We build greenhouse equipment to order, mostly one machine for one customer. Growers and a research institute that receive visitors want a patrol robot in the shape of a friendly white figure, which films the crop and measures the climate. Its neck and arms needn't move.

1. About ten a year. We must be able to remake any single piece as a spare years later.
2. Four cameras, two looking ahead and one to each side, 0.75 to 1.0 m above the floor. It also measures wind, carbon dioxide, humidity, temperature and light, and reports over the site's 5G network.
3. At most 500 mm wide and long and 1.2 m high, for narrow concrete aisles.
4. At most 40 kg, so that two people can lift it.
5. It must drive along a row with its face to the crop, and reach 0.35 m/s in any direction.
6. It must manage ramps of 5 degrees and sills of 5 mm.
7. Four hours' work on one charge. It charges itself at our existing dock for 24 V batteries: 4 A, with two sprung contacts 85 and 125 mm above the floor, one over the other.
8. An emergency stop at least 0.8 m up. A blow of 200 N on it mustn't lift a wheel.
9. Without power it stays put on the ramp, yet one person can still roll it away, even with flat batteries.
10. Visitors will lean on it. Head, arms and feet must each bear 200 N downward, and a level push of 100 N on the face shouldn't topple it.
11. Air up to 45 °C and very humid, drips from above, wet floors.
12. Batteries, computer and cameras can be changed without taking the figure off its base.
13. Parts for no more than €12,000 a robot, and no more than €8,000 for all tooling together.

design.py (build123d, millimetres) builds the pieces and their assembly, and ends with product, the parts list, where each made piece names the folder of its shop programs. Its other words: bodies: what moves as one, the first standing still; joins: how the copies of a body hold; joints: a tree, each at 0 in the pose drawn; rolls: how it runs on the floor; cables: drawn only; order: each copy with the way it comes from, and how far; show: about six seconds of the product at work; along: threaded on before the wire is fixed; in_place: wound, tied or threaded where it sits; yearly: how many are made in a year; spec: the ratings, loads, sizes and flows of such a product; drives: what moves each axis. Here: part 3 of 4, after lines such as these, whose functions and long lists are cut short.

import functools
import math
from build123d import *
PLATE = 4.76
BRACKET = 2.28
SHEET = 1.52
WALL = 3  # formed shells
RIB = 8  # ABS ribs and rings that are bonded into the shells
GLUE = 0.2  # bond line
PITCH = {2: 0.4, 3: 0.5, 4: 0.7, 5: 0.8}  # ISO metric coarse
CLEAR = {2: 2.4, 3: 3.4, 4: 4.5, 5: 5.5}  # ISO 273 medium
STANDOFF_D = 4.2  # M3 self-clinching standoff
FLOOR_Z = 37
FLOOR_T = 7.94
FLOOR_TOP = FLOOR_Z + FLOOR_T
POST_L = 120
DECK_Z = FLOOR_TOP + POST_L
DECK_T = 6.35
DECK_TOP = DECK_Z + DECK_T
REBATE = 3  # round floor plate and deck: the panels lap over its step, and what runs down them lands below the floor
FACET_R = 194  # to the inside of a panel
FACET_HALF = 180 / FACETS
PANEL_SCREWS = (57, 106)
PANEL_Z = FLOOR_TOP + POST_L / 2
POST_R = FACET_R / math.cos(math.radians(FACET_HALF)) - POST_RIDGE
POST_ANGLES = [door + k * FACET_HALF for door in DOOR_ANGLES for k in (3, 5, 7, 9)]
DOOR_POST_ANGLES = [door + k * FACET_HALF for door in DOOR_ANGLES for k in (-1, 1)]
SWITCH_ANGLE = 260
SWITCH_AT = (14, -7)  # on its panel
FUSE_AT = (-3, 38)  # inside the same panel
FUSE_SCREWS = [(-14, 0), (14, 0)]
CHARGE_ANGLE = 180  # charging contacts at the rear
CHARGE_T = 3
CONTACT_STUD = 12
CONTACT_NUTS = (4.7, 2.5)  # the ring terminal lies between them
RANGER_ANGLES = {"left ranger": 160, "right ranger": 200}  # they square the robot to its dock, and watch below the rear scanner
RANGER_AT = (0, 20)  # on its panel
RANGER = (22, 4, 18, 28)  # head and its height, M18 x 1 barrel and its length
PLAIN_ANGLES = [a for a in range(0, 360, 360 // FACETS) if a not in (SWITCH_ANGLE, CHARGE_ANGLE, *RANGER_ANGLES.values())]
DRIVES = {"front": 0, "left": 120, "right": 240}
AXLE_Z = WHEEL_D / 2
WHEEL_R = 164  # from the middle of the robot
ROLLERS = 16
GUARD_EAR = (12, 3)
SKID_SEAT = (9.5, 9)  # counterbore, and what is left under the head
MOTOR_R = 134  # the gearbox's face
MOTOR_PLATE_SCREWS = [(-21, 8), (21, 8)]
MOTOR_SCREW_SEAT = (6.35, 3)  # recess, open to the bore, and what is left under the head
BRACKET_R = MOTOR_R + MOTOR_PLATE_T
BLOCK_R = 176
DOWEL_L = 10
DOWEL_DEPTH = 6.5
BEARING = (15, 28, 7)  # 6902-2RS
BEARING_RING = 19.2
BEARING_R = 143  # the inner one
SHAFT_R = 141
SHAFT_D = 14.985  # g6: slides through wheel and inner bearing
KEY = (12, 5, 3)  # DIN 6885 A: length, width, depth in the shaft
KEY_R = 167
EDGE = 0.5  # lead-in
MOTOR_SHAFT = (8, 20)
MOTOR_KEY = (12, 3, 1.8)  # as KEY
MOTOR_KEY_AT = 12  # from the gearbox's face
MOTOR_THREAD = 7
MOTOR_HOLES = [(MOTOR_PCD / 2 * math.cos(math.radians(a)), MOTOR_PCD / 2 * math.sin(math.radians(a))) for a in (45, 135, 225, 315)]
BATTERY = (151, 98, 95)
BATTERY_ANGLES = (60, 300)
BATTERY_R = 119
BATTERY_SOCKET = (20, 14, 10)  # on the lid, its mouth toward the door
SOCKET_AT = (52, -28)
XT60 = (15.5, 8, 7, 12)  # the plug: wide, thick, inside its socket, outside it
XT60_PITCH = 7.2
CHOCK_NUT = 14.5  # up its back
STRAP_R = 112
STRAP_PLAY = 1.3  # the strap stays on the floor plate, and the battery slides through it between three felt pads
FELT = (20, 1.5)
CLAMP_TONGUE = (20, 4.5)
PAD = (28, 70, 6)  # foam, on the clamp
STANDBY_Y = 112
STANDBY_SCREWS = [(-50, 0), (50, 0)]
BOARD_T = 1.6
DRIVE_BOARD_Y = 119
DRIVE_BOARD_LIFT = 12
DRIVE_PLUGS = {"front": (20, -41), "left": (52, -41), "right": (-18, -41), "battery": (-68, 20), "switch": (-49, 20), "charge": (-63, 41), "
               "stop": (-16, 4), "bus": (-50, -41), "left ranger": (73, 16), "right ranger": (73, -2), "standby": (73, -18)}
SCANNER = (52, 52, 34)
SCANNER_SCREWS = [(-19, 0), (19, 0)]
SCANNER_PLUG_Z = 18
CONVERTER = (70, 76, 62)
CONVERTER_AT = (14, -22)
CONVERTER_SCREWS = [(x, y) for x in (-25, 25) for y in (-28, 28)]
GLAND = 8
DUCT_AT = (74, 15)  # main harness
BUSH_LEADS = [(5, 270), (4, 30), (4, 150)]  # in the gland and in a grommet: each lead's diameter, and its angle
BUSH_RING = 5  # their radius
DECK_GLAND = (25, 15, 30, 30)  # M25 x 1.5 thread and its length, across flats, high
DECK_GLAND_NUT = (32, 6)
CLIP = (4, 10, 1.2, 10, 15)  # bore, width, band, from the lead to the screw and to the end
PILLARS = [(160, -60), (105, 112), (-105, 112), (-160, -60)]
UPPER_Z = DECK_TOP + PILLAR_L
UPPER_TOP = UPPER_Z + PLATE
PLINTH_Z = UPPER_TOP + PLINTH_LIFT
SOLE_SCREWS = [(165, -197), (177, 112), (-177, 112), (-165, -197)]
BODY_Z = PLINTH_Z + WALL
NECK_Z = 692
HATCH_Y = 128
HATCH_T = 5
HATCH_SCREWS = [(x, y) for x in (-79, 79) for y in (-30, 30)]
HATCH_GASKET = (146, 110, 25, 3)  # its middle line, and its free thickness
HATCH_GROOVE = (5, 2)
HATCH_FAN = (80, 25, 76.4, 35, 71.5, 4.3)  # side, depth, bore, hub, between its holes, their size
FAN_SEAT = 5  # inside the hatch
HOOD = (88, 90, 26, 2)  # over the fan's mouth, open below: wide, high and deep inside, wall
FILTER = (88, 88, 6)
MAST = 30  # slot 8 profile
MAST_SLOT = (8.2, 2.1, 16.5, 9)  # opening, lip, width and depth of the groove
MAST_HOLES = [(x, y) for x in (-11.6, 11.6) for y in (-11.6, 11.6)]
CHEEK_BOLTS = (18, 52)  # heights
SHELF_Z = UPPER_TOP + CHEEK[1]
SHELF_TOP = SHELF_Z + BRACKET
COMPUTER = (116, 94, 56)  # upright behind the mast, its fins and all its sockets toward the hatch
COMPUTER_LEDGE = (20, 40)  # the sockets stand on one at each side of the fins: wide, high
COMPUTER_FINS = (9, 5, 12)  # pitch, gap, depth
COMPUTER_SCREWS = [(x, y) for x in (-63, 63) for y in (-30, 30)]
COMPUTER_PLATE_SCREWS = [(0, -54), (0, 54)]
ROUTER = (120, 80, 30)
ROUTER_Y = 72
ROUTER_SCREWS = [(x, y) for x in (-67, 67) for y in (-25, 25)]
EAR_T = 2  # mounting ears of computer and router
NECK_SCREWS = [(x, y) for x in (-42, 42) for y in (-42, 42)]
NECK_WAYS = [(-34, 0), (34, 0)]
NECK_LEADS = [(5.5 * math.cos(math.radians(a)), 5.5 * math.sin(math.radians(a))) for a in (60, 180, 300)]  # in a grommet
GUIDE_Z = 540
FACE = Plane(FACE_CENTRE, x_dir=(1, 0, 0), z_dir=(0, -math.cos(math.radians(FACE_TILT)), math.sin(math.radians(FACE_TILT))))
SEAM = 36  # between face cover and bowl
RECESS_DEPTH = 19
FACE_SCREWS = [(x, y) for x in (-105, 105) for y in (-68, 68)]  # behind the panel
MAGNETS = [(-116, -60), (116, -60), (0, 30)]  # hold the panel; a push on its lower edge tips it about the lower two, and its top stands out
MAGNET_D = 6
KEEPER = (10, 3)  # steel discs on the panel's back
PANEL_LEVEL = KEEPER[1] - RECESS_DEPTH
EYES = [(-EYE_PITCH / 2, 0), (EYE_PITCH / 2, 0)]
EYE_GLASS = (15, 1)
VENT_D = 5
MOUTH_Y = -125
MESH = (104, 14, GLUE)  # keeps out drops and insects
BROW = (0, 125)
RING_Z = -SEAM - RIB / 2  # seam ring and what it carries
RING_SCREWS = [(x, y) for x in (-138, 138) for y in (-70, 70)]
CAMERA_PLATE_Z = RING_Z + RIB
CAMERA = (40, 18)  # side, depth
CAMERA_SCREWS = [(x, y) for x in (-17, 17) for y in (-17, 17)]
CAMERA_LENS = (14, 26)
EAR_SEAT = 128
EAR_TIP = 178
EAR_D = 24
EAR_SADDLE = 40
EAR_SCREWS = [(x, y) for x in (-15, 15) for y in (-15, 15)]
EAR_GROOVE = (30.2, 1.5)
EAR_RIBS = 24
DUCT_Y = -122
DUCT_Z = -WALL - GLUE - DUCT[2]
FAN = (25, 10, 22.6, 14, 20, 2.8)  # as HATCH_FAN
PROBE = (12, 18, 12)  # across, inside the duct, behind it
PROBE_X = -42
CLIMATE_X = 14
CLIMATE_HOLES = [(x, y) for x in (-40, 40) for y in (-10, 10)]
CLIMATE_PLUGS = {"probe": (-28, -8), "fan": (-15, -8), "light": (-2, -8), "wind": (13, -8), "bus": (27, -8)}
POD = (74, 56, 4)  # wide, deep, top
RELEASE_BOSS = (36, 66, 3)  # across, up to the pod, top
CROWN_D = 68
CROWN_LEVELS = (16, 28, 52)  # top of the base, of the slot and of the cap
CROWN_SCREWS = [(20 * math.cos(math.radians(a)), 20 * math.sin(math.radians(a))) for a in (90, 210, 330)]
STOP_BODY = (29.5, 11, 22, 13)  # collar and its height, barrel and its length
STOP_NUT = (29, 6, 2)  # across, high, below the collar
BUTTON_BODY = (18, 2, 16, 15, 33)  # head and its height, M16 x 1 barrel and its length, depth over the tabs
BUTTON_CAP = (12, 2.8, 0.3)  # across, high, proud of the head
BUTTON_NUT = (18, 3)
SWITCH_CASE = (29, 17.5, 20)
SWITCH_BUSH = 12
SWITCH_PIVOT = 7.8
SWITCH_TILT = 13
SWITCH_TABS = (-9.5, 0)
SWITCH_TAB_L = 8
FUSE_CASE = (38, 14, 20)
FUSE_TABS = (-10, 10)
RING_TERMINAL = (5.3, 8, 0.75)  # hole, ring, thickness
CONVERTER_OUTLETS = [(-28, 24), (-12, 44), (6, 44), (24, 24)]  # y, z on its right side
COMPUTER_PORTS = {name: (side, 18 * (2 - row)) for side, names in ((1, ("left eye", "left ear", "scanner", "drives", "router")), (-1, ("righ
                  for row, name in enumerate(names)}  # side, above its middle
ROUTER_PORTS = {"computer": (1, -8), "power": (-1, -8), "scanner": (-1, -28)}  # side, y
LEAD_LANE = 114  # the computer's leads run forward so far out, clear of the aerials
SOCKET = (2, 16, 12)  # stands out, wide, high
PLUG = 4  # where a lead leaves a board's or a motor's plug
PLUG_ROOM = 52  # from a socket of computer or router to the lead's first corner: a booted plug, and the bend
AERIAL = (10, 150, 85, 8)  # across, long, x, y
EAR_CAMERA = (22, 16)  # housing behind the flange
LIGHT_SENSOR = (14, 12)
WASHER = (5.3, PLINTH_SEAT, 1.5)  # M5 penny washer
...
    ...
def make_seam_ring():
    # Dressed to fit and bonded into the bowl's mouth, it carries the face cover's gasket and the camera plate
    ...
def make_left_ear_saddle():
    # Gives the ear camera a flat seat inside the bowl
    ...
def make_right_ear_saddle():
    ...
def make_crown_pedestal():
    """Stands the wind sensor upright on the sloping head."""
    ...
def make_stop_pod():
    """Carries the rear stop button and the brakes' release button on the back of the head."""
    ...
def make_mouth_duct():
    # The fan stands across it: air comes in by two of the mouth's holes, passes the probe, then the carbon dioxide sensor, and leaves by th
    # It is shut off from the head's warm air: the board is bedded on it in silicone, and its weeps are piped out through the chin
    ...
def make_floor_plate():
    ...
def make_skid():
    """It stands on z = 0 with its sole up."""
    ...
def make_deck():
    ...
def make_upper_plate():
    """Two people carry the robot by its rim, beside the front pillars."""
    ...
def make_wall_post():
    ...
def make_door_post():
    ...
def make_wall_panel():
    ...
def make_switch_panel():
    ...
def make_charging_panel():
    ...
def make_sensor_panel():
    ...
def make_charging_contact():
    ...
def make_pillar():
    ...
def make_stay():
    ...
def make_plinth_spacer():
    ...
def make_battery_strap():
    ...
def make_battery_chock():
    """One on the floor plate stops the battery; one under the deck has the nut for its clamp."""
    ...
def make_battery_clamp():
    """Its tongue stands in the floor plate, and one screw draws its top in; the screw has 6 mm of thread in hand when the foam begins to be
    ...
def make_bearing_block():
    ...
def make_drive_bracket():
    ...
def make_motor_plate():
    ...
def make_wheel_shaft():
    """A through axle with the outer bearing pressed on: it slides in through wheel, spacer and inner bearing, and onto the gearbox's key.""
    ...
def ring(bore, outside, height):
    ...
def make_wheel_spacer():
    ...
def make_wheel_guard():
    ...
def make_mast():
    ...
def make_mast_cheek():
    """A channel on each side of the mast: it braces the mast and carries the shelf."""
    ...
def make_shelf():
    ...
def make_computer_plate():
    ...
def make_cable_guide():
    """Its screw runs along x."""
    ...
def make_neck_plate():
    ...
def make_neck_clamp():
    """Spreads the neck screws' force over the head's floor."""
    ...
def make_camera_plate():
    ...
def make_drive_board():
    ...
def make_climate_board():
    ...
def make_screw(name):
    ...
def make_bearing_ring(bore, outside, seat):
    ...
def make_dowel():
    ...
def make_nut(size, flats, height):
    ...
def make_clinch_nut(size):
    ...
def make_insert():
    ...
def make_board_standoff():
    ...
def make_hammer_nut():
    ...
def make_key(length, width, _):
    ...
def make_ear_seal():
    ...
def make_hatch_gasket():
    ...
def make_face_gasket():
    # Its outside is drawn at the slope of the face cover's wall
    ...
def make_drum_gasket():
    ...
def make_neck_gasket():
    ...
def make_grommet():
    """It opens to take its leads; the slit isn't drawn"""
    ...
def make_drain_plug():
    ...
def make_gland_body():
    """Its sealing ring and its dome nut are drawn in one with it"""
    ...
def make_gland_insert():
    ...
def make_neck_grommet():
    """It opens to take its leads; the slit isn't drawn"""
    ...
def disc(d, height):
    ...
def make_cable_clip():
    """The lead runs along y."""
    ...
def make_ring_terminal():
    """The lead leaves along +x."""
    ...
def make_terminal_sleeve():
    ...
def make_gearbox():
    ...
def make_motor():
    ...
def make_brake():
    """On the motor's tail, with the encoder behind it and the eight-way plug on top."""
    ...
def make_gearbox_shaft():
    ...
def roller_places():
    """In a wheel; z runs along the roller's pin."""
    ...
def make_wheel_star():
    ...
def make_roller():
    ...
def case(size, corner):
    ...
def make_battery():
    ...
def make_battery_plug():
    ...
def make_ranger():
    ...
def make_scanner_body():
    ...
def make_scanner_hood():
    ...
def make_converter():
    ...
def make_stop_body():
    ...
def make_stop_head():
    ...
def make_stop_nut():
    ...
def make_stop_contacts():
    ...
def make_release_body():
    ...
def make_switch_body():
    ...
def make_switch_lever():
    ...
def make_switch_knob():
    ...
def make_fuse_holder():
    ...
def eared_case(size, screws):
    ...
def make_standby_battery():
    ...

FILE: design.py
def computer_socket(name, out=0):
    """In the computer: so far above a socket's foot."""
    side, up = COMPUTER_PORTS[name]
    return -side * (COMPUTER[0] - COMPUTER_LEDGE[0]) / 2, up, COMPUTER_LEDGE[1] + out


def make_computer():
    length, width, height = COMPUTER
    pitch, gap, depth = COMPUTER_FINS
    finned = length - 2 * COMPUTER_LEDGE[0]
    with BuildPart() as computer:
        add(eared_case((length, width, COMPUTER_LEDGE[1]), COMPUTER_SCREWS))
        Box(finned, width, height, align=UP)
        with Locations((0, 0, height)):
            with GridLocations(pitch, 0, finned // pitch, 1):
                Box(gap, width, depth, align=DOWN, mode=Mode.SUBTRACT)
        with Locations(*[computer_socket(name) for name in COMPUTER_PORTS]):
            Box(*SOCKET[1:], SOCKET[0], align=UP)
    return computer.part


def make_router():
    length, _, height = ROUTER
    with BuildPart() as router:
        add(eared_case(ROUTER, ROUTER_SCREWS))
        with Locations((0, AERIAL[3], height / 2)):
            Cylinder(AERIAL[0] / 3, 2 * AERIAL[2], rotation=(0, 90, 0))
            with Locations(*[(side * AERIAL[2], 0, -AERIAL[0] / 2) for side in (-1, 1)]):
                Cone(AERIAL[0] / 2, AERIAL[0] / 3, AERIAL[1], align=UP)
        with Locations(*[(side * length / 2, y, height / 2) for side, y in ROUTER_PORTS.values()]):
            Box(2 * SOCKET[0], *SOCKET[1:])
    return router.part


def make_eye_camera():
    with BuildPart() as camera:
        Box(CAMERA[0], CAMERA[0], CAMERA[1], align=DOWN)
        Cylinder(CAMERA_LENS[0] / 2, CAMERA_LENS[1], align=UP)  # M12 lens
        with Locations((0, 0, CAMERA_LENS[1])):
            Hole(4.5, 1)
        with Locations(*CAMERA_SCREWS):
            Hole(2 / 2, 6)
    return camera.part


def make_ear_camera():
    length = EAR_TIP - EAR_SEAT
    with BuildPart() as camera:
        Cylinder(EAR_D / 2, length, align=UP)
        chamfer(camera.edges().group_by(Axis.Z)[-1], 1)
        with BuildSketch(*[Plane.XY.offset(length - back) for back in (5, 12)]):
            Circle(EAR_D / 2)
            Circle(EAR_D / 2 - 1, mode=Mode.SUBTRACT)
        extrude(amount=2, mode=Mode.SUBTRACT)  # between the focus and iris rings
        with BuildSketch(Plane.XY.offset(length - 5)):
            with PolarLocations(EAR_D / 2, EAR_RIBS):
                Rectangle(1, 1.2)
        extrude(amount=-5, mode=Mode.SUBTRACT)  # the focus ring is ribbed
        with Locations((0, 0, length)):
            Hole(EAR_D / 2 - 3, 1.5)
        Box(EAR_SADDLE, EAR_SADDLE, EAR_T, align=DOWN)
        Box(EAR_CAMERA[0], EAR_CAMERA[0], EAR_CAMERA[1], align=DOWN)
        holes(EAR_SCREWS, CLEAR[2])
    return camera.part


def make_light_sensor():
    with BuildPart() as sensor:
        Cylinder(LIGHT_SENSOR[0] / 2, LIGHT_SENSOR[1], align=DOWN)
        Cylinder(VENT_D / 2 - 0.1, WALL - 1, align=UP)
    return sensor.part


def make_probe():
    across, inside, behind = PROBE
    with BuildPart() as probe:
        Cylinder(across / 2, inside, align=UP)
        fillet(probe.edges().group_by(Axis.Z)[-1], across / 4)
        Cylinder(across / 2 + 1.5, behind, align=DOWN)
    return probe.part


def make_wind_sensor():
    """The wind blows through the slot, between the transducers and the cap."""
    base, slot, top = CROWN_LEVELS
    with BuildPart() as sensor:
        Cylinder(CROWN_D / 2, top, align=UP)
        fillet(sensor.edges().group_by(Axis.Z)[-1], 8)
        with Locations((0, 0, base)):
            Cylinder(CROWN_D / 2, slot - base, align=UP, mode=Mode.SUBTRACT)
            with PolarLocations(CROWN_D / 2 - 4, 6):
                Cylinder(1.5, slot - base, align=UP)
            with PolarLocations(14, 4, 45):
                Cylinder(5, 2, align=UP)
        with Locations(*CROWN_SCREWS):
            Hole(3 / 2, 7)
    return sensor.part


def make_fan_frame(side, depth, bore, hub, pitch, hole):
    with BuildPart() as frame:
        add(case((side, side, depth), 2))
        Hole(bore / 2)
        Cylinder(hub / 2, 1.8, align=UP)
        with PolarLocations((bore + hub) / 4, 3, -90):
            Box((bore - hub) / 2 + 1.6, 3.4, 1.8, align=UP)
        holes(corners((pitch, pitch)), hole)
    return frame.part


def make_fan_rotor(_, depth, bore, hub, *__):
    root, tip = hub / 2 - 0.7, 0.465 * bore
    with BuildPart() as rotor:
        with Locations((0, 0, depth / 2 + 0.85)):
            Cylinder(hub / 2, depth - 2.7)
            with PolarLocations((root + tip) / 2, 7):
                Box(tip - root, 0.7 * depth, 0.8, rotation=(45, 0, 0))
    return rotor.part


# ---------------------------------------------------------------- assembly

def at(points, z=0, frame=Location(), turn=Location()):
    return [frame * Pos(x, y, z) * turn for x, y in points]


def on_drives(radius, *places):
    return [radial(angle, radius) * place for angle in DRIVES.values() for place in places or [Location()]]


IN_FACE = FACE.location
SIDES = (1, -1)
BATTERY_PLUGS = [bay * Pos(*SOCKET_AT, BATTERY[2] + BATTERY_SOCKET[2] / 2) * Rot(90, 0, 0) for bay in BAYS]
STRAPS = [bay * Pos(0, BATTERY_R - STRAP_R) for bay in BAYS]
FELTS = [strap * place for strap in STRAPS for place in (Pos(0, 0, BATTERY[2] + STRAP_PLAY) * FLIP, *[Pos(side * (BATTERY[0] / 2 + STRAP_PLAY), 0, BATTERY[2] / 2) * Rot(0, -90 * side, 0) for side in SIDES])]
CLAMPS = [radial(angle, CLAMP_R, FLOOR_TOP) for angle in BATTERY_ANGLES]
CHOCKS = FLOOR_CHOCKS + DECK_CHOCKS

PANEL_ANGLES = [*PLAIN_ANGLES, SWITCH_ANGLE, CHARGE_ANGLE, *RANGER_ANGLES.values()]
PANELS = {angle: radial(angle, FACET_R, PANEL_Z) for angle in PANEL_ANGLES}
RANGERS = [PANELS[angle] * Pos(*RANGER_AT, SHEET) for angle in RANGER_ANGLES.values()]
SWITCH = PANELS[SWITCH_ANGLE] * Pos(*SWITCH_AT) * Rot(0, 0, 90)
LEVER = SWITCH * Pos(0, 0, SWITCH_PIVOT) * Rot(0, -SWITCH_TILT, 0)
FUSE = PANELS[SWITCH_ANGLE] * Pos(*FUSE_AT)
TERMINALS = at(CONTACTS, -CONTACT_NUTS[0], PANELS[CHARGE_ANGLE], Rot(0, 0, 90) * FLIP)
STOPS = [Pos(0, 0, DECK_TOP) * DECK_STOP, POD_TOP]
BOARD_Z = FLOOR_TOP + DRIVE_BOARD_LIFT
STANDBY_PLACE = Pos(0, STANDBY_Y, DECK_Z) * FLIP
CHEEKS = [Rot(0, 0, turn) * Pos(MAST / 2, 0, UPPER_TOP) for turn in (0, 180)]
GUIDES = [cheek * Pos(0, 0, GUIDE_Z - UPPER_TOP) for cheek in CHEEKS]
COMPUTER_PLATE_PLACE = Pos(0, MAST / 2 - HATCH_Y) * HATCH_FRAME
COMPUTER_PLACE = COMPUTER_PLATE_PLACE * Pos(0, 0, BRACKET)
SLOT_PLACES = [place * Rot(0, 90, 0) for place in [cheek * Pos(0, 0, z) for cheek in CHEEKS for z in CHEEK_BOLTS] + GUIDES] + at(COMPUTER_PLATE_SCREWS, 0, COMPUTER_PLATE_PLACE, Rot(0, 0, 90))
HATCH_FAN_PLACE = HATCH_FRAME * Pos(0, 0, -FAN_SEAT - HATCH_FAN[1])
NECK_GROMMETS = {side: Pos(side * NECK_WAYS[1][0], 0, NECK_Z + WALL) * Rot(0, 0, 90 - 90 * side) for side in SIDES}
EARS = [IN_FACE * ear_frame(side) for side in SIDES]
DUCT_BACK = IN_FACE * Pos(0, DUCT_Y, DUCT_Z)
CLIMATE_PLACE = DUCT_BACK * Pos(CLIMATE_X, 0) * FLIP  # its underside closes the duct
FAN_PLACE = DUCT_BACK * Pos(FAN[1] / 2, 0, FAN[0] / 2) * Rot(0, -90, 0)
ARM_SCREW_PLACES = [place for side in SIDES for place in arm_screw_places(side)]
PEDESTAL_SCREW_PLACES = [IN_FACE * place for place in pedestal_screw_places()]
POD_SCREW_PLACES = [IN_FACE * place for place in pod_screw_places()]

if __name__ == "__main__":
    dowel, bracket, block, motor_plate, shaft, spacer = make_dowel(), make_drive_bracket(), make_bearing_block(), make_motor_plate(), make_wheel_shaft(), make_wheel_spacer()
    gearbox, motor, brake, gearbox_shaft, star, roller, guard = make_gearbox(), make_motor(), make_brake(), make_gearbox_shaft(), make_wheel_star(), make_roller(), make_wheel_guard()
    inner_ring, outer_ring = make_bearing_ring(BEARING[0], BEARING_RING, BEARING[0]), make_bearing_ring(BEARING_RING + 0.2, BEARING[1], BEARING[1])
    chock, battery, strap, clamp, standoff = make_battery_chock(), make_battery(), make_battery_strap(), make_battery_clamp(), make_board_standoff()
    post, door_post, wall_panel, contact, contact_nut = make_wall_post(), make_door_post(), make_wall_panel(), make_charging_contact(), make_nut(5, 8, CONTACT_NUTS[0])
    stop_body, stop_head, stop_nut, stop_contacts = make_stop_body(), make_stop_head(), make_stop_nut(), make_stop_contacts()
    pillar, stay, grommet, lift_spacer, washer = make_pillar(), make_stay(), make_grommet(), make_plinth_spacer(), ring(*WASHER)
    cheek, hammer_nut, small_clinch, large_clinch, insert = make_mast_cheek(), make_hammer_nut(), make_clinch_nut(4), make_clinch_nut(5), make_insert()
    rib, eye_camera, dome, ear_camera, face_standoff = make_seam_rib(), make_eye_camera(), make_eye_dome(), make_ear_camera(), ring(3, STANDOFF_D, -CAMERA_PLATE_Z - RECESS_DEPTH - WALL)
    bearing_seats = (Location(), Pos(0, 0, BLOCK_R - BEARING_R))
    assembly = Compound(children=[
        Pos(0, 0, FLOOR_Z) * make_floor_plate(),  # Floor plate-1
        Pos(0, 0, FLOOR_Z) * make_drain_plug(),  # Drain plug-1
        *[place * dowel for place in at(DOWEL_HOLES, FLOOR_TOP + DOWEL_DEPTH - EDGE - DOWEL_L)],  # Dowel
        *[place * bracket for place in on_drives(BRACKET_R)],  # Drive bracket
        *[place * block for place in on_drives(BLOCK_R)],  # Bearing block
        *[place * make_screw("Block screw") for place in at(BLOCK_SCREW_HOLES, FLOOR_Z, turn=FLIP)],  # Block screw
        *[place * outer_ring for place in on_drives(BEARING_R, *bearing_seats)],  # Bearing outer ring
        *[place * inner_ring for place in on_drives(BEARING_R, *bearing_seats)],  # Bearing inner ring
        *[place * motor_plate for place in on_drives(MOTOR_R)],  # Motor plate
        *[place * gearbox for place in on_drives(MOTOR_R)],  # Gearbox
        *[place * motor for place in on_drives(MOTOR_R)],  # Motor
        *[place * brake for place in on_drives(MOTOR_R)],  # Brake and encoder
        *[place * gearbox_shaft for place in on_drives(MOTOR_R)],  # Gearbox shaft
        *[place * make_key(*MOTOR_KEY) for place in on_drives(MOTOR_R, Pos(MOTOR_SHAFT[0] / 2 - MOTOR_KEY[2], 0, MOTOR_KEY_AT) * Rot(0, 90, 0))],  # Gearbox key
        *[place * make_screw("Gearbox screw") for place in on_drives(MOTOR_R, *at(MOTOR_HOLES, MOTOR_SCREW_SEAT[1]))],  # Gearbox screw
        *[place * make_screw("Motor plate screw") for place in on_drives(MOTOR_R, *at(MOTOR_PLATE_SCREWS, turn=FLIP))],  # Motor plate screw
        *[place * shaft for place in on_drives(SHAFT_R)],  # Wheel shaft
        *[place * make_key(*KEY) for place in on_drives(KEY_R, Pos(0, SHAFT_D / 2 - KEY[2]) * Rot(-90, 0, 90))],  # Key
        *[place * star for place in on_drives(WHEEL_R)],  # Wheel star
        *[place * roller for place in on_drives(WHEEL_R, *roller_places())],  # Roller
        *[place * spacer for place in on_drives(BEARING_R + BEARING[2])],  # Wheel spacer
        *[place * guard for place in on_drives(WHEEL_R)],  # Wheel guard
        *[place * make_screw("Guard screw") for place in at(GUARD_HOLES, FLOOR_TOP + GUARD_EAR[1])],  # Guard screw
        *[place * make_skid() for place in SKID_PLACES],  # Skid
        *[place * make_screw("Skid screw") for place in at(SKID_HOLES, FLOOR_Z - SKID_SEAT[1], turn=FLIP)],  # Skid screw

        *[place * chock for place in CHOCKS],  # Battery chock
        *[place * battery for place in BAYS],  # Battery
        *[place * make_battery_plug() for place in BATTERY_PLUGS],  # Battery plug
        *[place * strap for place in STRAPS],  # Battery strap
        *[place * disc(*FELT) for place in FELTS],  # Felt pad
        *[place * make_screw("Strap screw") for place in at(STRAP_HOLES + FLOOR_CHOCK_HOLES, FLOOR_TOP + SHEET) + at(DECK_CHOCK_HOLES, DECK_Z - SHEET, turn=FLIP)],  # Strap screw
        *[place * clamp for place in CLAMPS],  # Battery clamp
        *[place * Pos(0, BATTERY[2] / 2) * FLIP * case(PAD, 2) for place in CLAMPS],  # Battery pad
        *[place * Pos(SHEET, 0, CHOCK_NUT) * Rot(0, 90, 0) * small_clinch for place in DECK_CHOCKS],  # Clamp nut
        *[place * Pos(0, POST_L - CHOCK_NUT, PLATE) * make_screw("Clamp screw") for place in CLAMPS],  # Clamp screw
        *[place * standoff for place in at(BOARD_HOLES, FLOOR_TOP)],  # Board standoff
        *[place * make_screw("Standoff screw") for place in at(BOARD_HOLES, FLOOR_Z, turn=FLIP)],  # Standoff screw
        Pos(0, DRIVE_BOARD_Y, BOARD_Z) * make_drive_board(),  # Drive board-1
        *[place * make_screw("Board screw") for place in at(BOARD_HOLES, BOARD_Z + BOARD_T)],  # Board screw

        *[Rot(0, 0, angle) * Pos(0, -POST_R, FLOOR_TOP) * post for angle in POST_ANGLES],  # Wall post
        *[Rot(0, 0, angle) * Pos(0, -POST_R, FLOOR_TOP) * door_post for angle in DOOR_POST_ANGLES],  # Door post
        *[place * make_screw("Post screw") for place in at(POSTS, FLOOR_Z, turn=FLIP) + at(POSTS, DECK_TOP)],  # Post screw
        *[Pos(0, 0, z) * make_drum_gasket() for z in (FLOOR_TOP - REBATE, DECK_Z)],  # Drum gasket
        *[PANELS[angle] * wall_panel for angle in PLAIN_ANGLES],  # Wall panel
        PANELS[SWITCH_ANGLE] * make_switch_panel(),  # Switch panel-1
        PANELS[CHARGE_ANGLE] * make_charging_panel(),  # Charging panel-1
        *[PANELS[angle] * make_sensor_panel() for angle in RANGER_ANGLES.values()],  # Sensor panel
        *[place * make_ranger() for place in RANGERS],  # Ranger
        *[place * Pos(0, 0, -SHEET - RANGER[1]) * make_nut(RANGER[2], 24, RANGER[1]) for place in RANGERS],  # Ranger nut
        *[place * make_screw("Panel screw") for a in PANEL_ANGLES for place in at(corners(PANEL_SCREWS), CHARGE_T if a == CHARGE_ANGLE else SHEET, PANELS[a])],  # Panel screw
        *[place * contact for place in at(CONTACTS, CHARGE_T, PANELS[CHARGE_ANGLE])],  # Charging contact
        *[place * contact_nut for place in at(CONTACTS, 0, PANELS[CHARGE_ANGLE], FLIP)],  # Contact nut
        *[place * make_ring_terminal() for place in TERMINALS],  # Ring terminal
        *[place * make_terminal_sleeve() for place in TERMINALS],  # Terminal sleeve
        *[place * Pos(0, 0, RING_TERMINAL[2]) * make_nut(5, 8, CONTACT_NUTS[1]) for place in TERMINALS],  # Terminal nut
        SWITCH * make_switch_body(),  # Main switch body-1
        LEVER * make_switch_lever(),  # Main switch lever-1
        LEVER * make_switch_knob(),  # Main switch knob-1
        SWITCH * Pos(0, 0, SHEET) * make_nut(SWITCH_BUSH, 14, 2.5),  # Main switch nut-1
        FUSE * make_fuse_holder(),  # Fuse holder-1
        *[place * make_screw("Fuse screw") for place in at(FUSE_SCREWS, SHEET, FUSE)],  # Fuse screw

        Pos(0, 0, DECK_Z) * make_deck(),  # Deck-1
        *[place * make_cable_clip() for place in CLIP_PLACES],  # Cable clip
        *[place * Pos(CLIP[3], 0, 2 * CLIP[2] + 0.2) * make_screw("Clip screw") for place in CLIP_PLACES],  # Clip screw
        STANDBY_PLACE * make_standby_battery(),  # Standby battery-1
        *[place * make_screw("Standby screw") for place in at(STANDBY_SCREWS, EAR_T, STANDBY_PLACE)],  # Standby screw
        *[place * make_scanner_body() for place in SCANNERS],  # Scanner body
        *[place * Pos(0, 0, SCANNER[2]) * make_scanner_hood() for place in SCANNERS],  # Scanner hood
        *[place * make_screw("Scanner screw") for place in at(SCANNER_HOLES, DECK_Z, turn=FLIP)],  # Scanner screw
        Pos(*CONVERTER_AT, DECK_TOP) * make_converter(),  # Converter-1
        *[place * make_screw("Converter screw") for place in at(CONVERTER_HOLES, DECK_Z, turn=FLIP)],  # Converter screw
        *[place * stop_body for place in STOPS],  # Stop button body
        *[place * stop_head for place in STOPS],  # Stop button head
        *[place * Pos(0, 0, STOP_NUT[2] - thickness) * stop_nut for place, thickness in zip(STOPS, (DECK_T - REBATE, POD[2]))],  # Stop button nut
        *[place * stop_contacts for place in STOPS],  # Stop button contacts
        Pos(*DUCT_AT, DECK_TOP) * make_gland_body(),  # Gland body-1
        Pos(*DUCT_AT, DECK_TOP + DECK_GLAND[3]) * make_gland_insert(),  # Gland insert-1
        Pos(*DUCT_AT, DECK_Z) * FLIP * make_nut(DECK_GLAND[0], *DECK_GLAND_NUT),  # Gland nut-1
        *[Pos(0, 0, UPPER_Z) * place * grommet for place in BUSHES.values()],  # Grommet
        *[place * pillar for place in at(PILLARS, DECK_TOP)],  # Pillar
        *[place * make_screw("Pillar screw") for place in at(PILLARS, DECK_Z, turn=FLIP)],  # Pillar screw
        *[place * stay for place in at(STAYS, DECK_TOP)],  # Stay
        *[place * make_screw("Stay screw") for place in at(STAYS, DECK_Z, turn=FLIP) + at(STAYS, UPPER_TOP)],  # Stay screw

        Pos(0, 0, UPPER_Z) * make_upper_plate(),  # Upper plate-1
        *[place * lift_spacer for place in at(PILLARS, UPPER_TOP)],  # Plinth spacer
        Pos(0, 0, PLINTH_Z) * make_plinth(),  # Plinth-1
        *[place * washer for place in at(PILLARS, BODY_Z)],  # Plinth washer
        *[place * make_screw("Plinth screw") for place in at(PILLARS, BODY_Z + WASHER[2])],  # Plinth screw
        Pos(0, 0, UPPER_TOP) * make_mast(),  # Mast-1
        *[place * make_screw("Mast screw") for place in at(MAST_HOLES, UPPER_Z, turn=FLIP)],  # Mast screw
        *[place * cheek for place in CHEEKS],  # Mast cheek
        *[place * make_screw("Cheek foot screw") for place in at(CHEEK_FOOT_HOLES, UPPER_Z, turn=FLIP)],  # Cheek foot screw
        *[place * Pos(0, 0, -MAST_SLOT[1]) * hammer_nut for place in SLOT_PLACES],  # Hammer nut
        *[place * Pos(0, 0, BRACKET) * make_screw("Slot screw") for place in SLOT_PLACES],  # Slot screw
        *[place * make_cable_guide() for place in GUIDES],  # Cable guide
        Pos(0, 0, SHELF_Z) * make_shelf(),  # Shelf-1
        *[place * small_clinch for place in at(CHEEK_TOP_HOLES, SHELF_Z - BRACKET, turn=FLIP) + at(SHELF_NUTS, SHELF_Z, turn=FLIP) + at(COMPUTER_SCREWS, 0, COMPUTER_PLATE_PLACE, FLIP)],  # Small clinch nut
        *[place * large_clinch for place in at(CHEEK_FOOT_HOLES, UPPER_TOP + BRACKET) + at(NECK_SCREWS, NECK_Z - PLATE, turn=FLIP)],  # Large clinch nut
        COMPUTER_PLATE_PLACE * make_computer_plate(),  # Computer plate-1
        COMPUTER_PLACE * make_computer(),  # Computer-1
        *[place * make_screw("Computer screw") for place in at(COMPUTER_SCREWS, EAR_T, COMPUTER_PLACE)],  # Computer screw
        Pos(0, ROUTER_Y, SHELF_TOP) * make_router(),  # Router-1
        *[place * make_screw("Shelf screw") for place in at(CHEEK_TOP_HOLES, SHELF_TOP) + at(SHELF_NUTS, SHELF_TOP + EAR_T)],  # Shelf screw

        Location() * make_body_front(),  # Body front-1
        Location() * make_body_rear(),  # Body rear-1
        *[Rot(0, 0, turn) * Pos(0, RIB / 2) * Rot(90, 0, 0) * rib for turn in (0, 180)],  # Seam rib
        Pos(0, 0, BODY_Z) * make_sole_ring(),  # Sole ring-1
        *[place * insert for place in at(SOLE_SCREWS, BODY_Z, turn=FLIP) + at(HATCH_SCREWS, -WALL - GLUE, HATCH_FRAME) + at(RING_SCREWS, CAMERA_PLATE_Z, IN_FACE)],  # Insert
        *[place * make_screw("Sole screw") for place in at(SOLE_SCREWS, PLINTH_Z, turn=FLIP)],  # Sole screw
        Location() * make_plinth_bead(),  # Plinth bead-1
        Location() * make_neck_gasket(),  # Neck gasket-1
        Location() * make_left_arm(),  # Left arm-1
        Location() * make_right_arm(),  # Right arm-1
        *[place * make_screw("Arm screw") for place in ARM_SCREW_PLACES],  # Arm screw
        HATCH_FRAME * Pos(0, 0, -WALL - GLUE - RIB) * make_hatch_frame(),  # Hatch frame-1
        HATCH_FRAME * make_hatch(),  # Hatch-1
        HATCH_FRAME * Pos(0, 0, HATCH_GROOVE[1] - HATCH_GASKET[3]) * make_hatch_gasket(),  # Hatch gasket-1
        HATCH_FRAME * Pos(0, (HOOD[1] - FILTER[1]) / 2, HATCH_T) * case(FILTER, 1),  # Filter-1
        HATCH_FAN_PLACE * make_fan_frame(*HATCH_FAN),  # Hatch fan frame-1
        HATCH_FAN_PLACE * make_fan_rotor(*HATCH_FAN),  # Hatch fan rotor-1
        *[place * make_screw("Fan screw") for place in at(corners([HATCH_FAN[4]] * 2), 0, HATCH_FAN_PLACE, FLIP)],  # Fan screw
        *[place * make_screw("Hatch screw") for place in at(HATCH_SCREWS, HATCH_T, HATCH_FRAME)],  # Hatch screw
        Pos(0, 0, NECK_Z - PLATE) * make_neck_plate(),  # Neck plate-1
        *[place * make_screw("Neck plate screw") for place in at(MAST_HOLES, NECK_Z)],  # Neck plate screw

        IN_FACE * make_head_bowl(),  # Head bowl-1
        Location() * make_neck_collar(),  # Neck collar-1
        Pos(0, 0, NECK_Z + WALL) * make_neck_clamp(),  # Neck clamp-1
        *[place * make_neck_grommet() for place in NECK_GROMMETS.values()],  # Neck grommet
        *[place * make_screw("Neck screw") for place in at(NECK_SCREWS, NECK_Z + WALL + BRACKET)],  # Neck screw
        IN_FACE * make_left_ear_saddle(),  # Left ear saddle-1
        IN_FACE * make_right_ear_saddle(),  # Right ear saddle-1
        *[place * ear_camera for place in EARS],  # Ear camera
        *[place * Pos(0, 0, EAR_GROOVE[1] / 2) * make_ear_seal() for place in EARS],  # Ear seal
        *[place * make_screw("Ear screw") for ear in EARS for place in at(EAR_SCREWS, -EAR_T, ear, FLIP)],  # Ear screw
        CROWN * make_crown_pedestal(),  # Crown pedestal-1
        CROWN * make_wind_sensor(),  # Wind sensor-1
        *[place * make_screw("Crown screw") for place in at(CROWN_SCREWS, -WALL, CROWN, FLIP)],  # Crown screw
        *[place * make_screw("Pedestal screw") for place in PEDESTAL_SCREW_PLACES],  # Pedestal screw
        POD_TOP * make_stop_pod(),  # Stop pod-1
        *[place * make_screw("Pod screw") for place in POD_SCREW_PLACES],  # Pod screw
        RELEASE * make_release_body(),  # Release button body-1
        RELEASE * Pos(0, 0, BUTTON_BODY[1] + BUTTON_CAP[2] - BUTTON_CAP[1]) * disc(*BUTTON_CAP[:2]),  # Release button cap-1
        RELEASE * Pos(0, 0, -RELEASE_BOSS[2]) * FLIP * make_nut(BUTTON_BODY[2], *BUTTON_NUT),  # Release button nut-1
        IN_FACE * Pos(0, 0, RING_Z) * make_seam_ring(),  # Seam ring-1
        IN_FACE * Pos(0, 0, -SEAM) * make_face_gasket(),  # Face gasket-1
        IN_FACE * Pos(0, 0, CAMERA_PLATE_Z) * make_camera_plate(),  # Camera plate-1
        *[place * make_screw("Ring screw") for place in at(RING_SCREWS, CAMERA_PLATE_Z + BRACKET, IN_FACE)],  # Ring screw
        *[place * eye_camera for place in at(EYES, CAMERA_PLATE_Z, IN_FACE)],  # Eye camera
        *[place * make_screw("Eye screw") for place in at(EYE_SCREW_HOLES, CAMERA_PLATE_Z + BRACKET, IN_FACE)],  # Eye screw
        *[place * face_standoff for place in at(FACE_SCREWS, CAMERA_PLATE_Z, IN_FACE)],  # Face standoff
        IN_FACE * make_face_cover(),  # Face cover-1
        *[place * make_screw("Face screw") for place in at(FACE_SCREWS, -RECESS_DEPTH, IN_FACE)],  # Face screw
        *[place * disc(MAGNET_D, WALL) for place in at(MAGNETS, -RECESS_DEPTH - WALL, IN_FACE)],  # Magnet
        *[place * disc(*KEEPER) for place in at(MAGNETS, -RECESS_DEPTH, IN_FACE)],  # Keeper
        IN_FACE * Pos(0, 0, PANEL_LEVEL) * make_face_panel(),  # Face panel-1
        *[place * dome for place in at(EYES, 0, IN_FACE)],  # Eye dome
        *[place * disc(*EYE_GLASS) for place in at(EYES, -EYE_GLASS[1], IN_FACE)],  # Eye glass
        IN_FACE * Pos(0, MOUTH_Y, -WALL - GLUE) * case(MESH, 1),  # Mouth mesh-1
        IN_FACE * Pos(*BROW, -WALL) * make_light_sensor(),  # Light sensor-1
        DUCT_BACK * make_mouth_duct(),  # Mouth duct-1
        CLIMATE_PLACE * make_climate_board(),  # Climate board-1
        *[place * make_screw("Climate screw") for place in at(CLIMATE_HOLES, BOARD_T, CLIMATE_PLACE)],  # Climate screw
        DUCT_BACK * Pos(PROBE_X, 0) * make_probe(),  # Climate probe-1
        FAN_PLACE * make_fan_frame(*FAN),  # Fan frame-1
        FAN_PLACE * make_fan_rotor(*FAN),  # Fan rotor-1
    ])


# ---------------------------------------------------------------- product

def point(place, *local):
    return list((place * Pos(*local)).position) if local else list(place.position)


def outward(place, sign=1):
    return list(place.z_axis.direction * sign)


def copies(name, count, group=0):
    return [f"{name}-{group * count + k + 1}" for k in range(count)]


def made(name, material, finish, **more):
    return {name: {"folder": name.lower().replace(" ", "_"), "material": material, "finish": finish, **more}}


def bought(name, what, material, finish, grams, **more):
    return {name: {"bought": what, "material": material, "finish": finish, "grams": grams, **more}}


def threads(places, size, depth, male=False, pitch=None):
    """Each runs from its place to -z."""
    return [{"male": male, "d": size, "pitch": pitch or PITCH[size], "from": point(p), "to": point(p, 0, 0, -depth)} for p in places]


def put(names, way=(0, 0, 1), travel=40):
    return {"put": [names] if isinstance(names, str) else names, "from": list(way), "travel": travel}


def built(name, first, *steps, way=(0, 0, 1), travel=200):
    """What is built aside, and then put in as one."""
    return [{"group": name, "steps": [{"put": [first] if isinstance(first, str) else first}, *steps]}, put("@" + name, way, travel)]


def lead(d, finish, *corners):
    """A cable along straight runs, rounded at each corner."""
    points = [Vector(*p) for p in corners]
    ways = [(b - a).normalized() for a, b in zip(points, points[1:])]
    through = [(points[0], ways[0])]
    for corner, before, after in zip(points[1:], ways, ways[1:]):
        back = CABLE_BEND * d * math.tan(math.radians(before.get_angle(after)) / 2)
        through += [(corner - before * back, before), (corner + after * back, after)]
    return {"d": d, "finish": finish + " rubber", "through": [["frame", list(p), list(way)] for p, way in through + [(points[-1], ways[-1])]]}


def over_plug(name, z, aside=0):
    """Comes down from that height into a plug of the drive board."""
    x, y = DRIVE_PLUGS[name]
    return [(x + aside, y + DRIVE_BOARD_Y, z), (x + aside, y + DRIVE_BOARD_Y, BOARD_Z + BOARD_T + PLUG)]


def behind_plug(name, back, aside=0):
    """Comes from behind into a plug of the climate board."""
    x, y = CLIMATE_PLUGS[name]
    return [point(CLIMATE_PLACE, x + aside, y, BOARD_T + z) for z in (back, PLUG)]


def from_port(name, y):
    """Leaves the computer toward the hatch, turns aside behind the aerial, and runs forward to that y."""
    start, corner = (point(COMPUTER_PLACE, *computer_socket(name, SOCKET[0] + run)) for run in (0, PLUG_ROOM))
    lane = COMPUTER_PORTS[name][0] * LEAD_LANE
    return [start, corner, (lane, *corner[1:]), (lane, y, corner[2])]


def into_router(name, x=LEAD_LANE):
    side, y = ROUTER_PORTS[name]
    return [(side * x, ROUTER_Y + y, SHELF_TOP + ROUTER[2] / 2) for x in (x, ROUTER[0] / 2 + SOCKET[0])]


def riser(bush, k, *heights):
    """In line with a hole of that grommet, and of the gland under it."""
    return [point(BUSHES[bush] * Rot(0, 0, BUSH_LEADS[k][1]), BUSH_RING, 0, z) for z in heights]


def from_scanner(k, side, run):
    """Side -1 takes its power, side 1 is Ethernet."""
    return [point(SCANNERS[k], side * (SCANNER[0] / 2 + GLAND + x), 0, SCANNER_PLUG_Z) for x in (0, run)]


def from_outlet(k, run):
    y, z = CONVERTER_OUTLETS[k]
    return [(CONVERTER_AT[0] - CONVERTER[0] / 2 - GLAND - x, CONVERTER_AT[1] + y, DECK_TOP + z) for x in (0, run)]


def from_battery(k, side, *then):
    """Leaves a battery's plug, and turns aside and on to those places over its lid: side -1 is plus."""
    x, out = side * XT60_PITCH / 2, XT60[3] + 12
    start = [point(BATTERY_PLUGS[k], *p) for p in ((x, 0, XT60[3]), (x, 0, out), (x + 23 * side, 0, out))]
    return start + [around(BATTERY_ANGLES[k], across, radius, start[0][2]) for across, radius in then]


def from_tab(k):
    return [point(SWITCH, SWITCH_TABS[k], 0, -SWITCH_CASE[2] - SWITCH_TAB_L - z) for z in (0, 14)]


def from_fuse(k):
    return [point(FUSE, FUSE_TABS[k], 0, -FUSE_CASE[2] - SWITCH_TAB_L - z) for z in (0, 18)]


def through_clip(k, run=16):
    return [point(CLIP_PLACES[k], 0, y, CLIP[0] / 2 + CLIP[2]) for y in (run, -run)]


def up_the_neck(side, k, z=GUIDE_Z - 25):
    """From that height, through a guide on the mast and a hole of the neck's grommet."""
    x, y, _ = point(NECK_GROMMETS[side], *NECK_LEADS[k])
    return [(x, y, z), (x, y, NECK_Z + 40)]


def bearing(k, n):
    return [f"Bearing {which} ring-{2 * k + n}" for which in ("outer", "inner")]


def drive_steps(k, angle):
    out, back = outward(radial(angle, 0)), outward(radial(angle, 0), -1)
    one = lambda name: f"{name}-{k + 1}"
    return [*built(one("drive"), one("Drive bracket"), put(bearing(k, 1), back),
                   *built(one("motor"), one("Motor plate"), put([one(name) for name in ("Gearbox", "Motor", "Brake and encoder", "Gearbox shaft", "Gearbox key")], back),
                          put(copies("Gearbox screw", 4, k), out), way=back, travel=40),
                   put(copies("Motor plate screw", 2, k), back, 130)),
            put(copies("Block screw", 2, 2 * k), BELOW), put(one("Wheel guard"), travel=100), put(copies("Guard screw", 2, k), travel=100)]

def wheel_steps(k, angle):
    """As in service: the wheel comes up through the floor plate, and its shaft and outer block come in between two posts."""
    out = outward(radial(angle, 0))
    one = lambda name: f"{name}-{k + 1}"
    return [put(one("Wheel spacer"), out, 60), put([one("Wheel star"), *copies("Roller", ROLLERS, k)], BELOW, 100),
            *built(one("shaft"), one("Wheel shaft"), put(bearing(k, 2), out), put(one("Key")), way=out, travel=70),
            put(one("Bearing block"), out), put(copies("Block screw", 2, 2 * k + 1), BELOW)]


def battery_steps(k):
    """It slides in through its strap; the clamp is set down into its slot."""
    out = outward(CLAMPS[k])
    lift = Vector(0, 0, CLAMP_TONGUE[1] + 0.5)
    return [put(f"Battery-{k + 1}", out, 140),
            {"group": f"clamp-{k + 1}", "steps": [{"put": [f"Battery clamp-{k + 1}"]}, put(f"Battery pad-{k + 1}", outward(CLAMPS[k], -1))]},
            {"put": [f"@clamp-{k + 1}"], "path": [list(lift), list(Vector(out) * 60)]}, put(f"Clamp screw-{k + 1}", out), put(f"Battery plug-{k + 1}", out, 60)]


def stop_steps(k):
    front, behind = outward(STOPS[k]), outward(STOPS[k], -1)
    return [put([f"Stop button body-{k + 1}", f"Stop button head-{k + 1}"], front), put(f"Stop button nut-{k + 1}", behind), put(f"Stop button contacts-{k + 1}", behind)]


def panel_steps(angle):
    k, out, back = PANEL_ANGLES.index(angle), outward(PANELS[angle]), outward(PANELS[angle], -1)
    if angle == SWITCH_ANGLE:
        return built("switch", "Switch panel-1", put(["Main switch body-1", "Main switch lever-1"], back), put("Main switch nut-1", out), put("Main switch knob-1", outward(LEVER)),
                     put("Fuse holder-1", back), put(copies("Fuse screw", 2), out), way=out, travel=60)
    if angle == CHARGE_ANGLE:
        return built("contacts", "Charging panel-1", put(copies("Charging contact", 2), out), put(copies("Contact nut", 2), back),
                     *[put([f"Ring terminal-{n}", f"Terminal sleeve-{n}"], back) for n in (1, 2)], put(copies("Terminal nut", 2), back), way=out, travel=40)
    if angle in RANGER_ANGLES.values():
        n = list(RANGER_ANGLES.values()).index(angle) + 1
        return built(f"ranger-{n}", f"Sensor panel-{n}", put(f"Ranger-{n}", out), put(f"Ranger nut-{n}", back), way=out, travel=40)
    return [put(f"Wall panel-{k + 1}", out)]


def panel_screws(angle, *sides):
    """Those along a panel's edge toward the smaller angles (side -1), the larger, or both."""
    return put([copy for side in sides for copy in copies("Panel screw", 2, 2 * PANEL_ANGLES.index(angle) + (side > 0))], outward(PANELS[angle]))


def door_steps(k, angle):
    wings = [(angle + 2 * side * int(FACET_HALF), side) for side in SIDES]
    return [*built(f"door-{k + 1}", copies("Door post", 2, k), *panel_steps(angle), panel_screws(angle, *SIDES),
                   *[step for wing, side in wings for step in (*panel_steps(wing), panel_screws(wing, -side))], way=outward(PANELS[angle]), travel=80),
            *[panel_screws(wing, side) for wing, side in wings]]


def cheek_steps(k):
    out = outward(SLOT_PLACES[2 * k])
    return [*built(f"cheek-{k + 1}", f"Mast cheek-{k + 1}", put(copies("Large clinch nut", 2, 1 - k), travel=20), put(copies("Small clinch nut", 2, 1 - k), BELOW, 20), way=out, travel=60),
            put(copies("Slot screw", 2, k), out)]


def ear_steps(k, name):
    inward = outward(EARS[k], -1)
    return [put(f"{name} ear saddle-1", inward), put(f"Ear seal-{k + 1}", inward), put(f"Ear camera-{k + 1}", inward, 70), put(copies("Ear screw", 4, k), inward)]


BELOW, BEHIND, AHEAD = (0, 0, -1), (0, 1, 0), (0, -1, 0)
OUT_OF_FACE, INTO_FACE = outward(IN_FACE), outward(IN_FACE, -1)
WHITE, BLUE, GREY = "#f2f3f1 paint", "#1f7fd0 paint", "#b9bbb8 paint"
ALUMINIUM, SHEET_ALUMINIUM = "aluminium 6061-T6", "aluminium 5052-H32"
GEAR_MOTOR = "planetary gear motor 36 mm, 24 V, 60 rpm, 3 N m, keyed shaft, with spring-applied brake 24 V 3 W and encoder, IP54"
OMNI_WHEEL = "omni wheel 127 mm, single row, 16 rollers, 15 mm keyed bore, 20 kg"
STOP_BUTTON = "emergency stop button 22 mm, 30 mm head, twist release, 2 NC"
RELEASE_BUTTON = "panel push button 16 mm, momentary, flush, 3 A, IP65"
SPLIT_GLAND = "split cable gland M25 x 1.5, long thread, with an insert for three leads, IP66"
TOGGLE = "DC toggle switch with a black knob and a 12 mm bush, on-off, 15 A 32 V, IP65"
CRIMP_RING = "crimp ring terminal M5, red, 0.5-1.5 mm2"
LIDAR = "planar laser scanner, 270 degrees, 10 m, 12 V 4 W, Ethernet, IP65"
AXIAL_FAN = "axial fan 25 x 25 x 10, 5 V, 4 m3/h"
COOLING_FAN = "axial fan 80 x 80 x 25, 12 V 2 W, 64 m3/h, closed corners, IP55"
ULTRASONIC = "ultrasonic ranger M18 x 1, 30 to 2000 mm, 60 degree beam, 3.3 V, IP67"
PEAK = 4.5  # N m at a wheel
HAND = 200  # N
DRIP_Z = 94  # leads from the deck hang so low before they rise to their plugs
PATROL = 400  # sideways along the row, with the face to the crop
REAR_TURN = math.degrees(PATROL / AXLE_Z) * -math.cos(math.radians(DRIVES["left"]))

product = {
    "name": "Greenhouse inspection robot",
    "yearly": 10,
    "pieces": {
        **made("Floor plate", "mild steel S235", "zinc steel", threads=threads(at(FLOOR_TAPPED, FLOOR_T), 4, FLOOR_T) + threads(at(SKID_HOLES, FLOOR_T), 5, FLOOR_T)),
        **made("Drive bracket", ALUMINIUM, "aluminium"),
        **made("Bearing block", ALUMINIUM, "aluminium"),
        **made("Motor plate", ALUMINIUM, "aluminium"),
        **made("Wheel shaft", "stainless steel 303", "stainless steel"),
        **made("Wheel spacer", "stainless steel 303", "stainless steel"),
        **made("Wheel guard", "PA12", "black plastic"),
        **made("Battery chock", SHEET_ALUMINIUM, "aluminium"),
        **made("Battery strap", SHEET_ALUMINIUM, "aluminium"),
        **made("Battery clamp", ALUMINIUM, "aluminium"),
        **made("Drive board", "FR4", "green plastic"),
        **made("Wall post", "aluminium 6063-T6", "aluminium"),
        **made("Door post", "aluminium 6063-T6", "aluminium"),
        **made("Wall panel", "steel DC01", GREY),
        **made("Switch panel", "steel DC01", GREY),
        **made("Sensor panel", "steel DC01", GREY),
        **made("Charging panel", "acetal (POM)", "#b9bbb8 plastic"),
        **made("Charging contact", "brass C360", "nickel", threads=threads([Pos(0, 0, -2)], 5, CONTACT_STUD - 2, male=True)),
        **made("Deck", "mild steel S235", "zinc steel", threads=threads(at(DECK_TAPPED, DECK_T), 4, DECK_T)),
        **made("Pillar", ALUMINIUM, "aluminium"),
        **made("Stay", "stainless steel 303", "black paint"),
        **made("Upper plate", ALUMINIUM, WHITE),
        **made("Plinth spacer", ALUMINIUM, "aluminium"),
        **made("Plinth", "ABS", BLUE),
        **made("Mast", "aluminium 6063-T6", "aluminium"),
        **made("Mast cheek", SHEET_ALUMINIUM, "aluminium"),
        **made("Shelf", SHEET_ALUMINIUM, "aluminium"),
        **made("Computer plate", SHEET_ALUMINIUM, "aluminium"),
        **made("Cable guide", "PA12", "black plastic"),
        **made("Neck plate", ALUMINIUM, "aluminium"),
        **made("Neck clamp", SHEET_ALUMINIUM, "aluminium"),
        **made("Camera plate", SHEET_ALUMINIUM, "aluminium"),
        **made("Body front", "ABS", WHITE),
        **made("Body rear", "ABS", WHITE),
        **made("Seam rib", "ABS", "white plastic"),
        **made("Sole ring", "ABS", "white plastic"),
        **made("Hatch frame", "ABS", "white plastic"),
        **made("Hatch", "PA12", WHITE),
        **made("Left arm", "PA12", WHITE),
        **made("Right arm", "PA12", WHITE),
        **made("Head bowl", "ABS", WHITE),
        **made("Face cover", "ABS", WHITE),
        **made("Seam ring", "ABS", "white plastic"),
        **made("Face panel", "acrylic", "#b4b5bf plastic"),
        **made("Eye dome", "resin", "#17181c paint"),
        **made("Left ear saddle", "PA12", "white plastic"),
        **made("Right ear saddle", "PA12", "white plastic"),
        **made("Crown pedestal", "PA12", WHITE),
        **made("Stop pod", "PA12", "#f2c200 paint"),
        **made("Mouth duct", "PA12", "black plastic"),
        **made("Climate board", "FR4", "green plastic"),
        **made("Neck collar", "PA12", WHITE),
        **made("Skid", "PA12", "black plastic"),

        **{name: {"bought": size, "finish": "stainless steel"} for name, size in SCREWS.items()},
        "Dowel": {"bought": "ISO2338 3x10"},
        "Bearing outer ring": {"bought": "BEARING 6902"},
        "Bearing inner ring": {"bought": "BEARING 6902"},
        "Contact nut": {"bought": "ISO4032 M5"},
        "Terminal nut": {"bought": "ISO4035 M5"},
        "Magnet": {"bought": "MAGNET 6x3"},
        "Clamp nut": {"bought": "CLINCH M4"},
        "Small clinch nut": {"bought": "CLINCH M4"},
        "Large clinch nut": {"bought": "CLINCH M5"},
        "Insert": {"bought": "INSERT M4x8"},
        "Face standoff": {"bought": "STANDOFF M3x10"},
        "Ear seal": {"bought": "ORING 26x2"},
        **bought("Key", "parallel key DIN6885 A 5 x 5 x 12, steel C45", "steel C45", "steel", 2.1),
        **bought("Board standoff", "hexagon standoff M3 x 12, female-female, 5.5 across flats, brass", "brass", "brass", 2.1, threads=threads([FLIP, Pos(0, 0, DRIVE_BOARD_LIFT)], 3, DRIVE_BOARD_LIFT / 2)),
        **bought("Hammer nut", "hammer nut for profile 30, slot 8, M5, steel", "mild steel", "zinc steel", 3.6, threads=threads([Pos(0, 0, 1.6)], 5, 5.8)),
        **bought("Plinth washer", "large or penny washer M5, 25 x 1.5, zinc steel", "mild steel", "zinc steel", 5.5),
        **bought("Grommet", "split rubber grommet for a 30 mm hole in 5 mm plate, for three leads of 4 to 5 mm", "rubber", "black rubber", 7.5, flexible=True),
        **bought("Drain plug", "push-in rubber drain plug with a splash cap, for a 12 mm hole", "rubber", "black rubber", 2.3),
        **bought("Gland body", SPLIT_GLAND, "PA6", "black plastic", 17, threads=threads([Location()], *DECK_GLAND[:2], True, 1.5)),
        **bought("Gland insert", SPLIT_GLAND, "rubber", "black rubber", 3.2),
        **bought("Gland nut", SPLIT_GLAND, "PA6", "black plastic", 2.8, threads=threads([Pos(0, 0, DECK_GLAND_NUT[1])], DECK_GLAND[0], DECK_GLAND_NUT[1], False, 1.5)),
        **bought("Neck grommet", "split rubber grommet for a 25 mm hole in a 2 mm panel, seals three leads of 4 mm", "rubber", "black rubber", 4.5, flexible=True),
        **bought("Cable clip", "nylon P-clip 4 mm, 10 wide, M4, black", "PA6", "black plastic", 0.55, flexible=True),
        **bought("Ring terminal", CRIMP_RING, "copper, tinned", "tin", 0.51),
        **bought("Terminal sleeve", CRIMP_RING, "pvc", "red plastic", 0.08),
        **bought("Fuse holder", "blade fuse holder with cover and 15 A fuse, 32 V, 6.3 mm tabs", "PA6", "black plastic", 14, threads=threads(at(FUSE_SCREWS), 3, 6)),
        **bought("Battery pad", "self-adhesive foam pad 70 x 28 x 6", "foam", "black rubber", 1.8),
        **bought("Face gasket", "self-adhesive closed-cell EPDM foam tape 4 x 3", "foam", "black rubber", 2),
        **bought("Drum gasket", "self-adhesive closed-cell EPDM foam tape 3 x 1.5", "foam", "black rubber", 1),
        **bought("Neck gasket", "self-adhesive closed-cell EPDM foam tape 5 x 4", "foam", "white rubber", 1.5),
        **bought("Plinth bead", "bead of polyurethane sealant, white", "polyurethane rubber", "white rubber", 46),
        **bought("Eye glass", "coated glass window 15 x 1", "glass", "clear", 0.45),
        **bought("Felt pad", "self-adhesive felt pad 20 x 1.5", "felt", "dark grey rubber", 0.1),
        **bought("Hatch gasket", "self-adhesive closed-cell EPDM foam tape 4 x 3", "foam", "black rubber", 1),
        **bought("Filter", "washable filter mat 88 x 88 x 6, open-cell foam", "foam", "dark grey rubber", 2),
        **bought("Keeper", "self-adhesive steel disc 10 x 3", "mild steel", "zinc steel", 1.8),
        **bought("Mouth mesh", "woven stainless mesh 104 x 14, 0.3 mm openings", "stainless steel 304", "stainless steel", 0.6),
        **bought("Gearbox", GEAR_MOTOR, "steel and zinc", "steel", 182, threads=threads(at(MOTOR_HOLES), 3, MOTOR_THREAD)),
        **bought("Motor", GEAR_MOTOR, "zinc steel", "grey zinc steel", 215),
        **bought("Brake and encoder", GEAR_MOTOR, "steel", "black paint", 100),
        **bought("Gearbox shaft", GEAR_MOTOR, "steel C45", "steel", 10),
        **bought("Gearbox key", GEAR_MOTOR, "steel C45", "steel", 0.8),
        **bought("Wheel star", OMNI_WHEEL, "aluminium", "aluminium", 215),
        **bought("Roller", OMNI_WHEEL, "rubber", "black rubber", 7),
        **bought("Battery", "lithium iron phosphate battery 12.8 V 20 Ah, with protection board, thermistor and XT60 socket", "ABS", "black plastic", 2400),
        **bought("Standby battery", "drawer holder with three 9 V alkaline blocks in series, 27 V 0.5 Ah, and a two-core lead", "ABS", "black plastic", 185),
        **bought("Battery plug", "XT60 plug with cover, 30 A", "PA6", "yellow plastic", 5),
        **bought("Ranger", ULTRASONIC, "PBT-GF30", "black plastic", 16, threads=threads([Location()], RANGER[2], RANGER[3], True, 1)),
        **bought("Ranger nut", ULTRASONIC, "PBT-GF30", "black plastic", 1.5, threads=threads([Pos(0, 0, RANGER[1])], RANGER[2], RANGER[1], False, 1)),
        **bought("Main switch body", TOGGLE, "thermoset plastic", "black plastic", 20, threads=threads([Pos(0, 0, SWITCH_BUSH)], SWITCH_BUSH, SWITCH_BUSH - 0.5, True, 1)),
        **bought("Main switch nut", TOGGLE, "brass", "black paint", 1.2, threads=threads([Pos(0, 0, 2.5)], SWITCH_BUSH, 2.5, False, 1)),
        **bought("Main switch lever", TOGGLE, "brass", "black paint", 4),
        **bought("Main switch knob", TOGGLE, "PA6", "black plastic", 1),
        **bought("Stop button body", STOP_BUTTON, "PA6", "black plastic", 14, threads=threads([Pos(0, 0, -0.5)], STOP_BODY[2], STOP_BODY[3] - 0.5, True, 1.5)),
        **bought("Stop button head", STOP_BUTTON, "PA6", "red plastic", 9),
        **bought("Stop button nut", STOP_BUTTON, "PA6", "grey plastic", 4, threads=threads([Pos(0, 0, -STOP_NUT[2])], STOP_BODY[2], STOP_NUT[1], False, 1.5)),
        **bought("Stop button contacts", STOP_BUTTON, "PA6", "grey plastic", 28),
        **bought("Release button body", RELEASE_BUTTON, "stainless steel 304", "stainless steel", 13.7, threads=threads([Location()], *BUTTON_BODY[2:4], True, 1)),
        **bought("Release button cap", RELEASE_BUTTON, "stainless steel 304", "stainless steel", 2.3),
        **bought("Release button nut", RELEASE_BUTTON, "brass", "nickel", 2.4, threads=threads([Pos(0, 0, BUTTON_NUT[1])], BUTTON_BODY[2], BUTTON_NUT[1], False, 1)),
        **bought("Scanner body", LIDAR, "aluminium", "#c9cdc6 paint", 190, threads=threads(at(SCANNER_SCREWS, turn=FLIP), 3, 9)),
        **bought("Scanner hood", LIDAR, "PC", "black plastic", 40),
        **bought("Converter", "potted DC-DC converter 24 V to 12 V, 120 W, with remote off", "aluminium", WHITE, 560, threads=threads(at(CONVERTER_SCREWS, turn=FLIP), 4, 8)),
        **bought("Computer", "finned computer 12 V 35 W, 4 USB, 2 Ethernet, 2 RS-485 with 5 V, fan outlet", "aluminium", "dark grey paint", 900),
        **bought("Router", "5G router 12 V 10 W, with two aerials", "aluminium", "black paint", 480),
        **bought("Eye camera", "USB camera 5 megapixels, 5 V 1.5 W, M12 lens", "aluminium", "black paint", 55, threads=threads(at(CAMERA_SCREWS), 2, 6)),
        **bought("Ear camera", "USB camera 7 megapixels, 5 V 1.5 W, with varifocal lens", "aluminium", "black paint", 80),
        **bought("Wind sensor", "ultrasonic wind sensor, 0 to 40 m/s, 5 V 0.3 W, RS-485", "ASA", "white plastic", 180, threads=threads(at(CROWN_SCREWS, turn=FLIP), 3, 7)),
        **bought("Light sensor", "daylight sensor 3.3 V, I2C, in a 5 mm nose", "PC", "black plastic", 3),
        **bought("Fan frame", AXIAL_FAN, "PBT-GF30", "black plastic", 4.8),
        **bought("Fan rotor", AXIAL_FAN, "PBT-GF30", "dark grey plastic", 3.2),
        **bought("Hatch fan frame", COOLING_FAN, "PBT-GF30", "black plastic", 58),
        **bought("Hatch fan rotor", COOLING_FAN, "PBT-GF30", "dark grey plastic", 32),
        **bought("Climate probe", "humidity and temperature probe 12 mm with sintered filter cap, 3.3 V, I2C", "PC", "black plastic", 6),
    },
    "bodies": {
        "frame": ["Floor plate-1"],
        **{f"{name} wheel": [f"{piece}-{k + 1}" for piece in ("Wheel star", "Wheel shaft", "Gearbox shaft", "Gearbox key", "Key", "Wheel spacer")] + copies("Bearing inner ring", 2, k)
           for k, name in enumerate(DRIVES)},
        **{copy.lower(): [copy] for copy in copies("Roller", 3 * ROLLERS)},
        "deck stop": ["Stop button head-1"], "rear stop": ["Stop button head-2"], "brake release": ["Release button cap-1"], "main switch": ["Main switch lever-1", "Main switch knob-1"],
        "fan": ["Fan rotor-1"], "hatch fan": ["Hatch fan rotor-1"],
    },
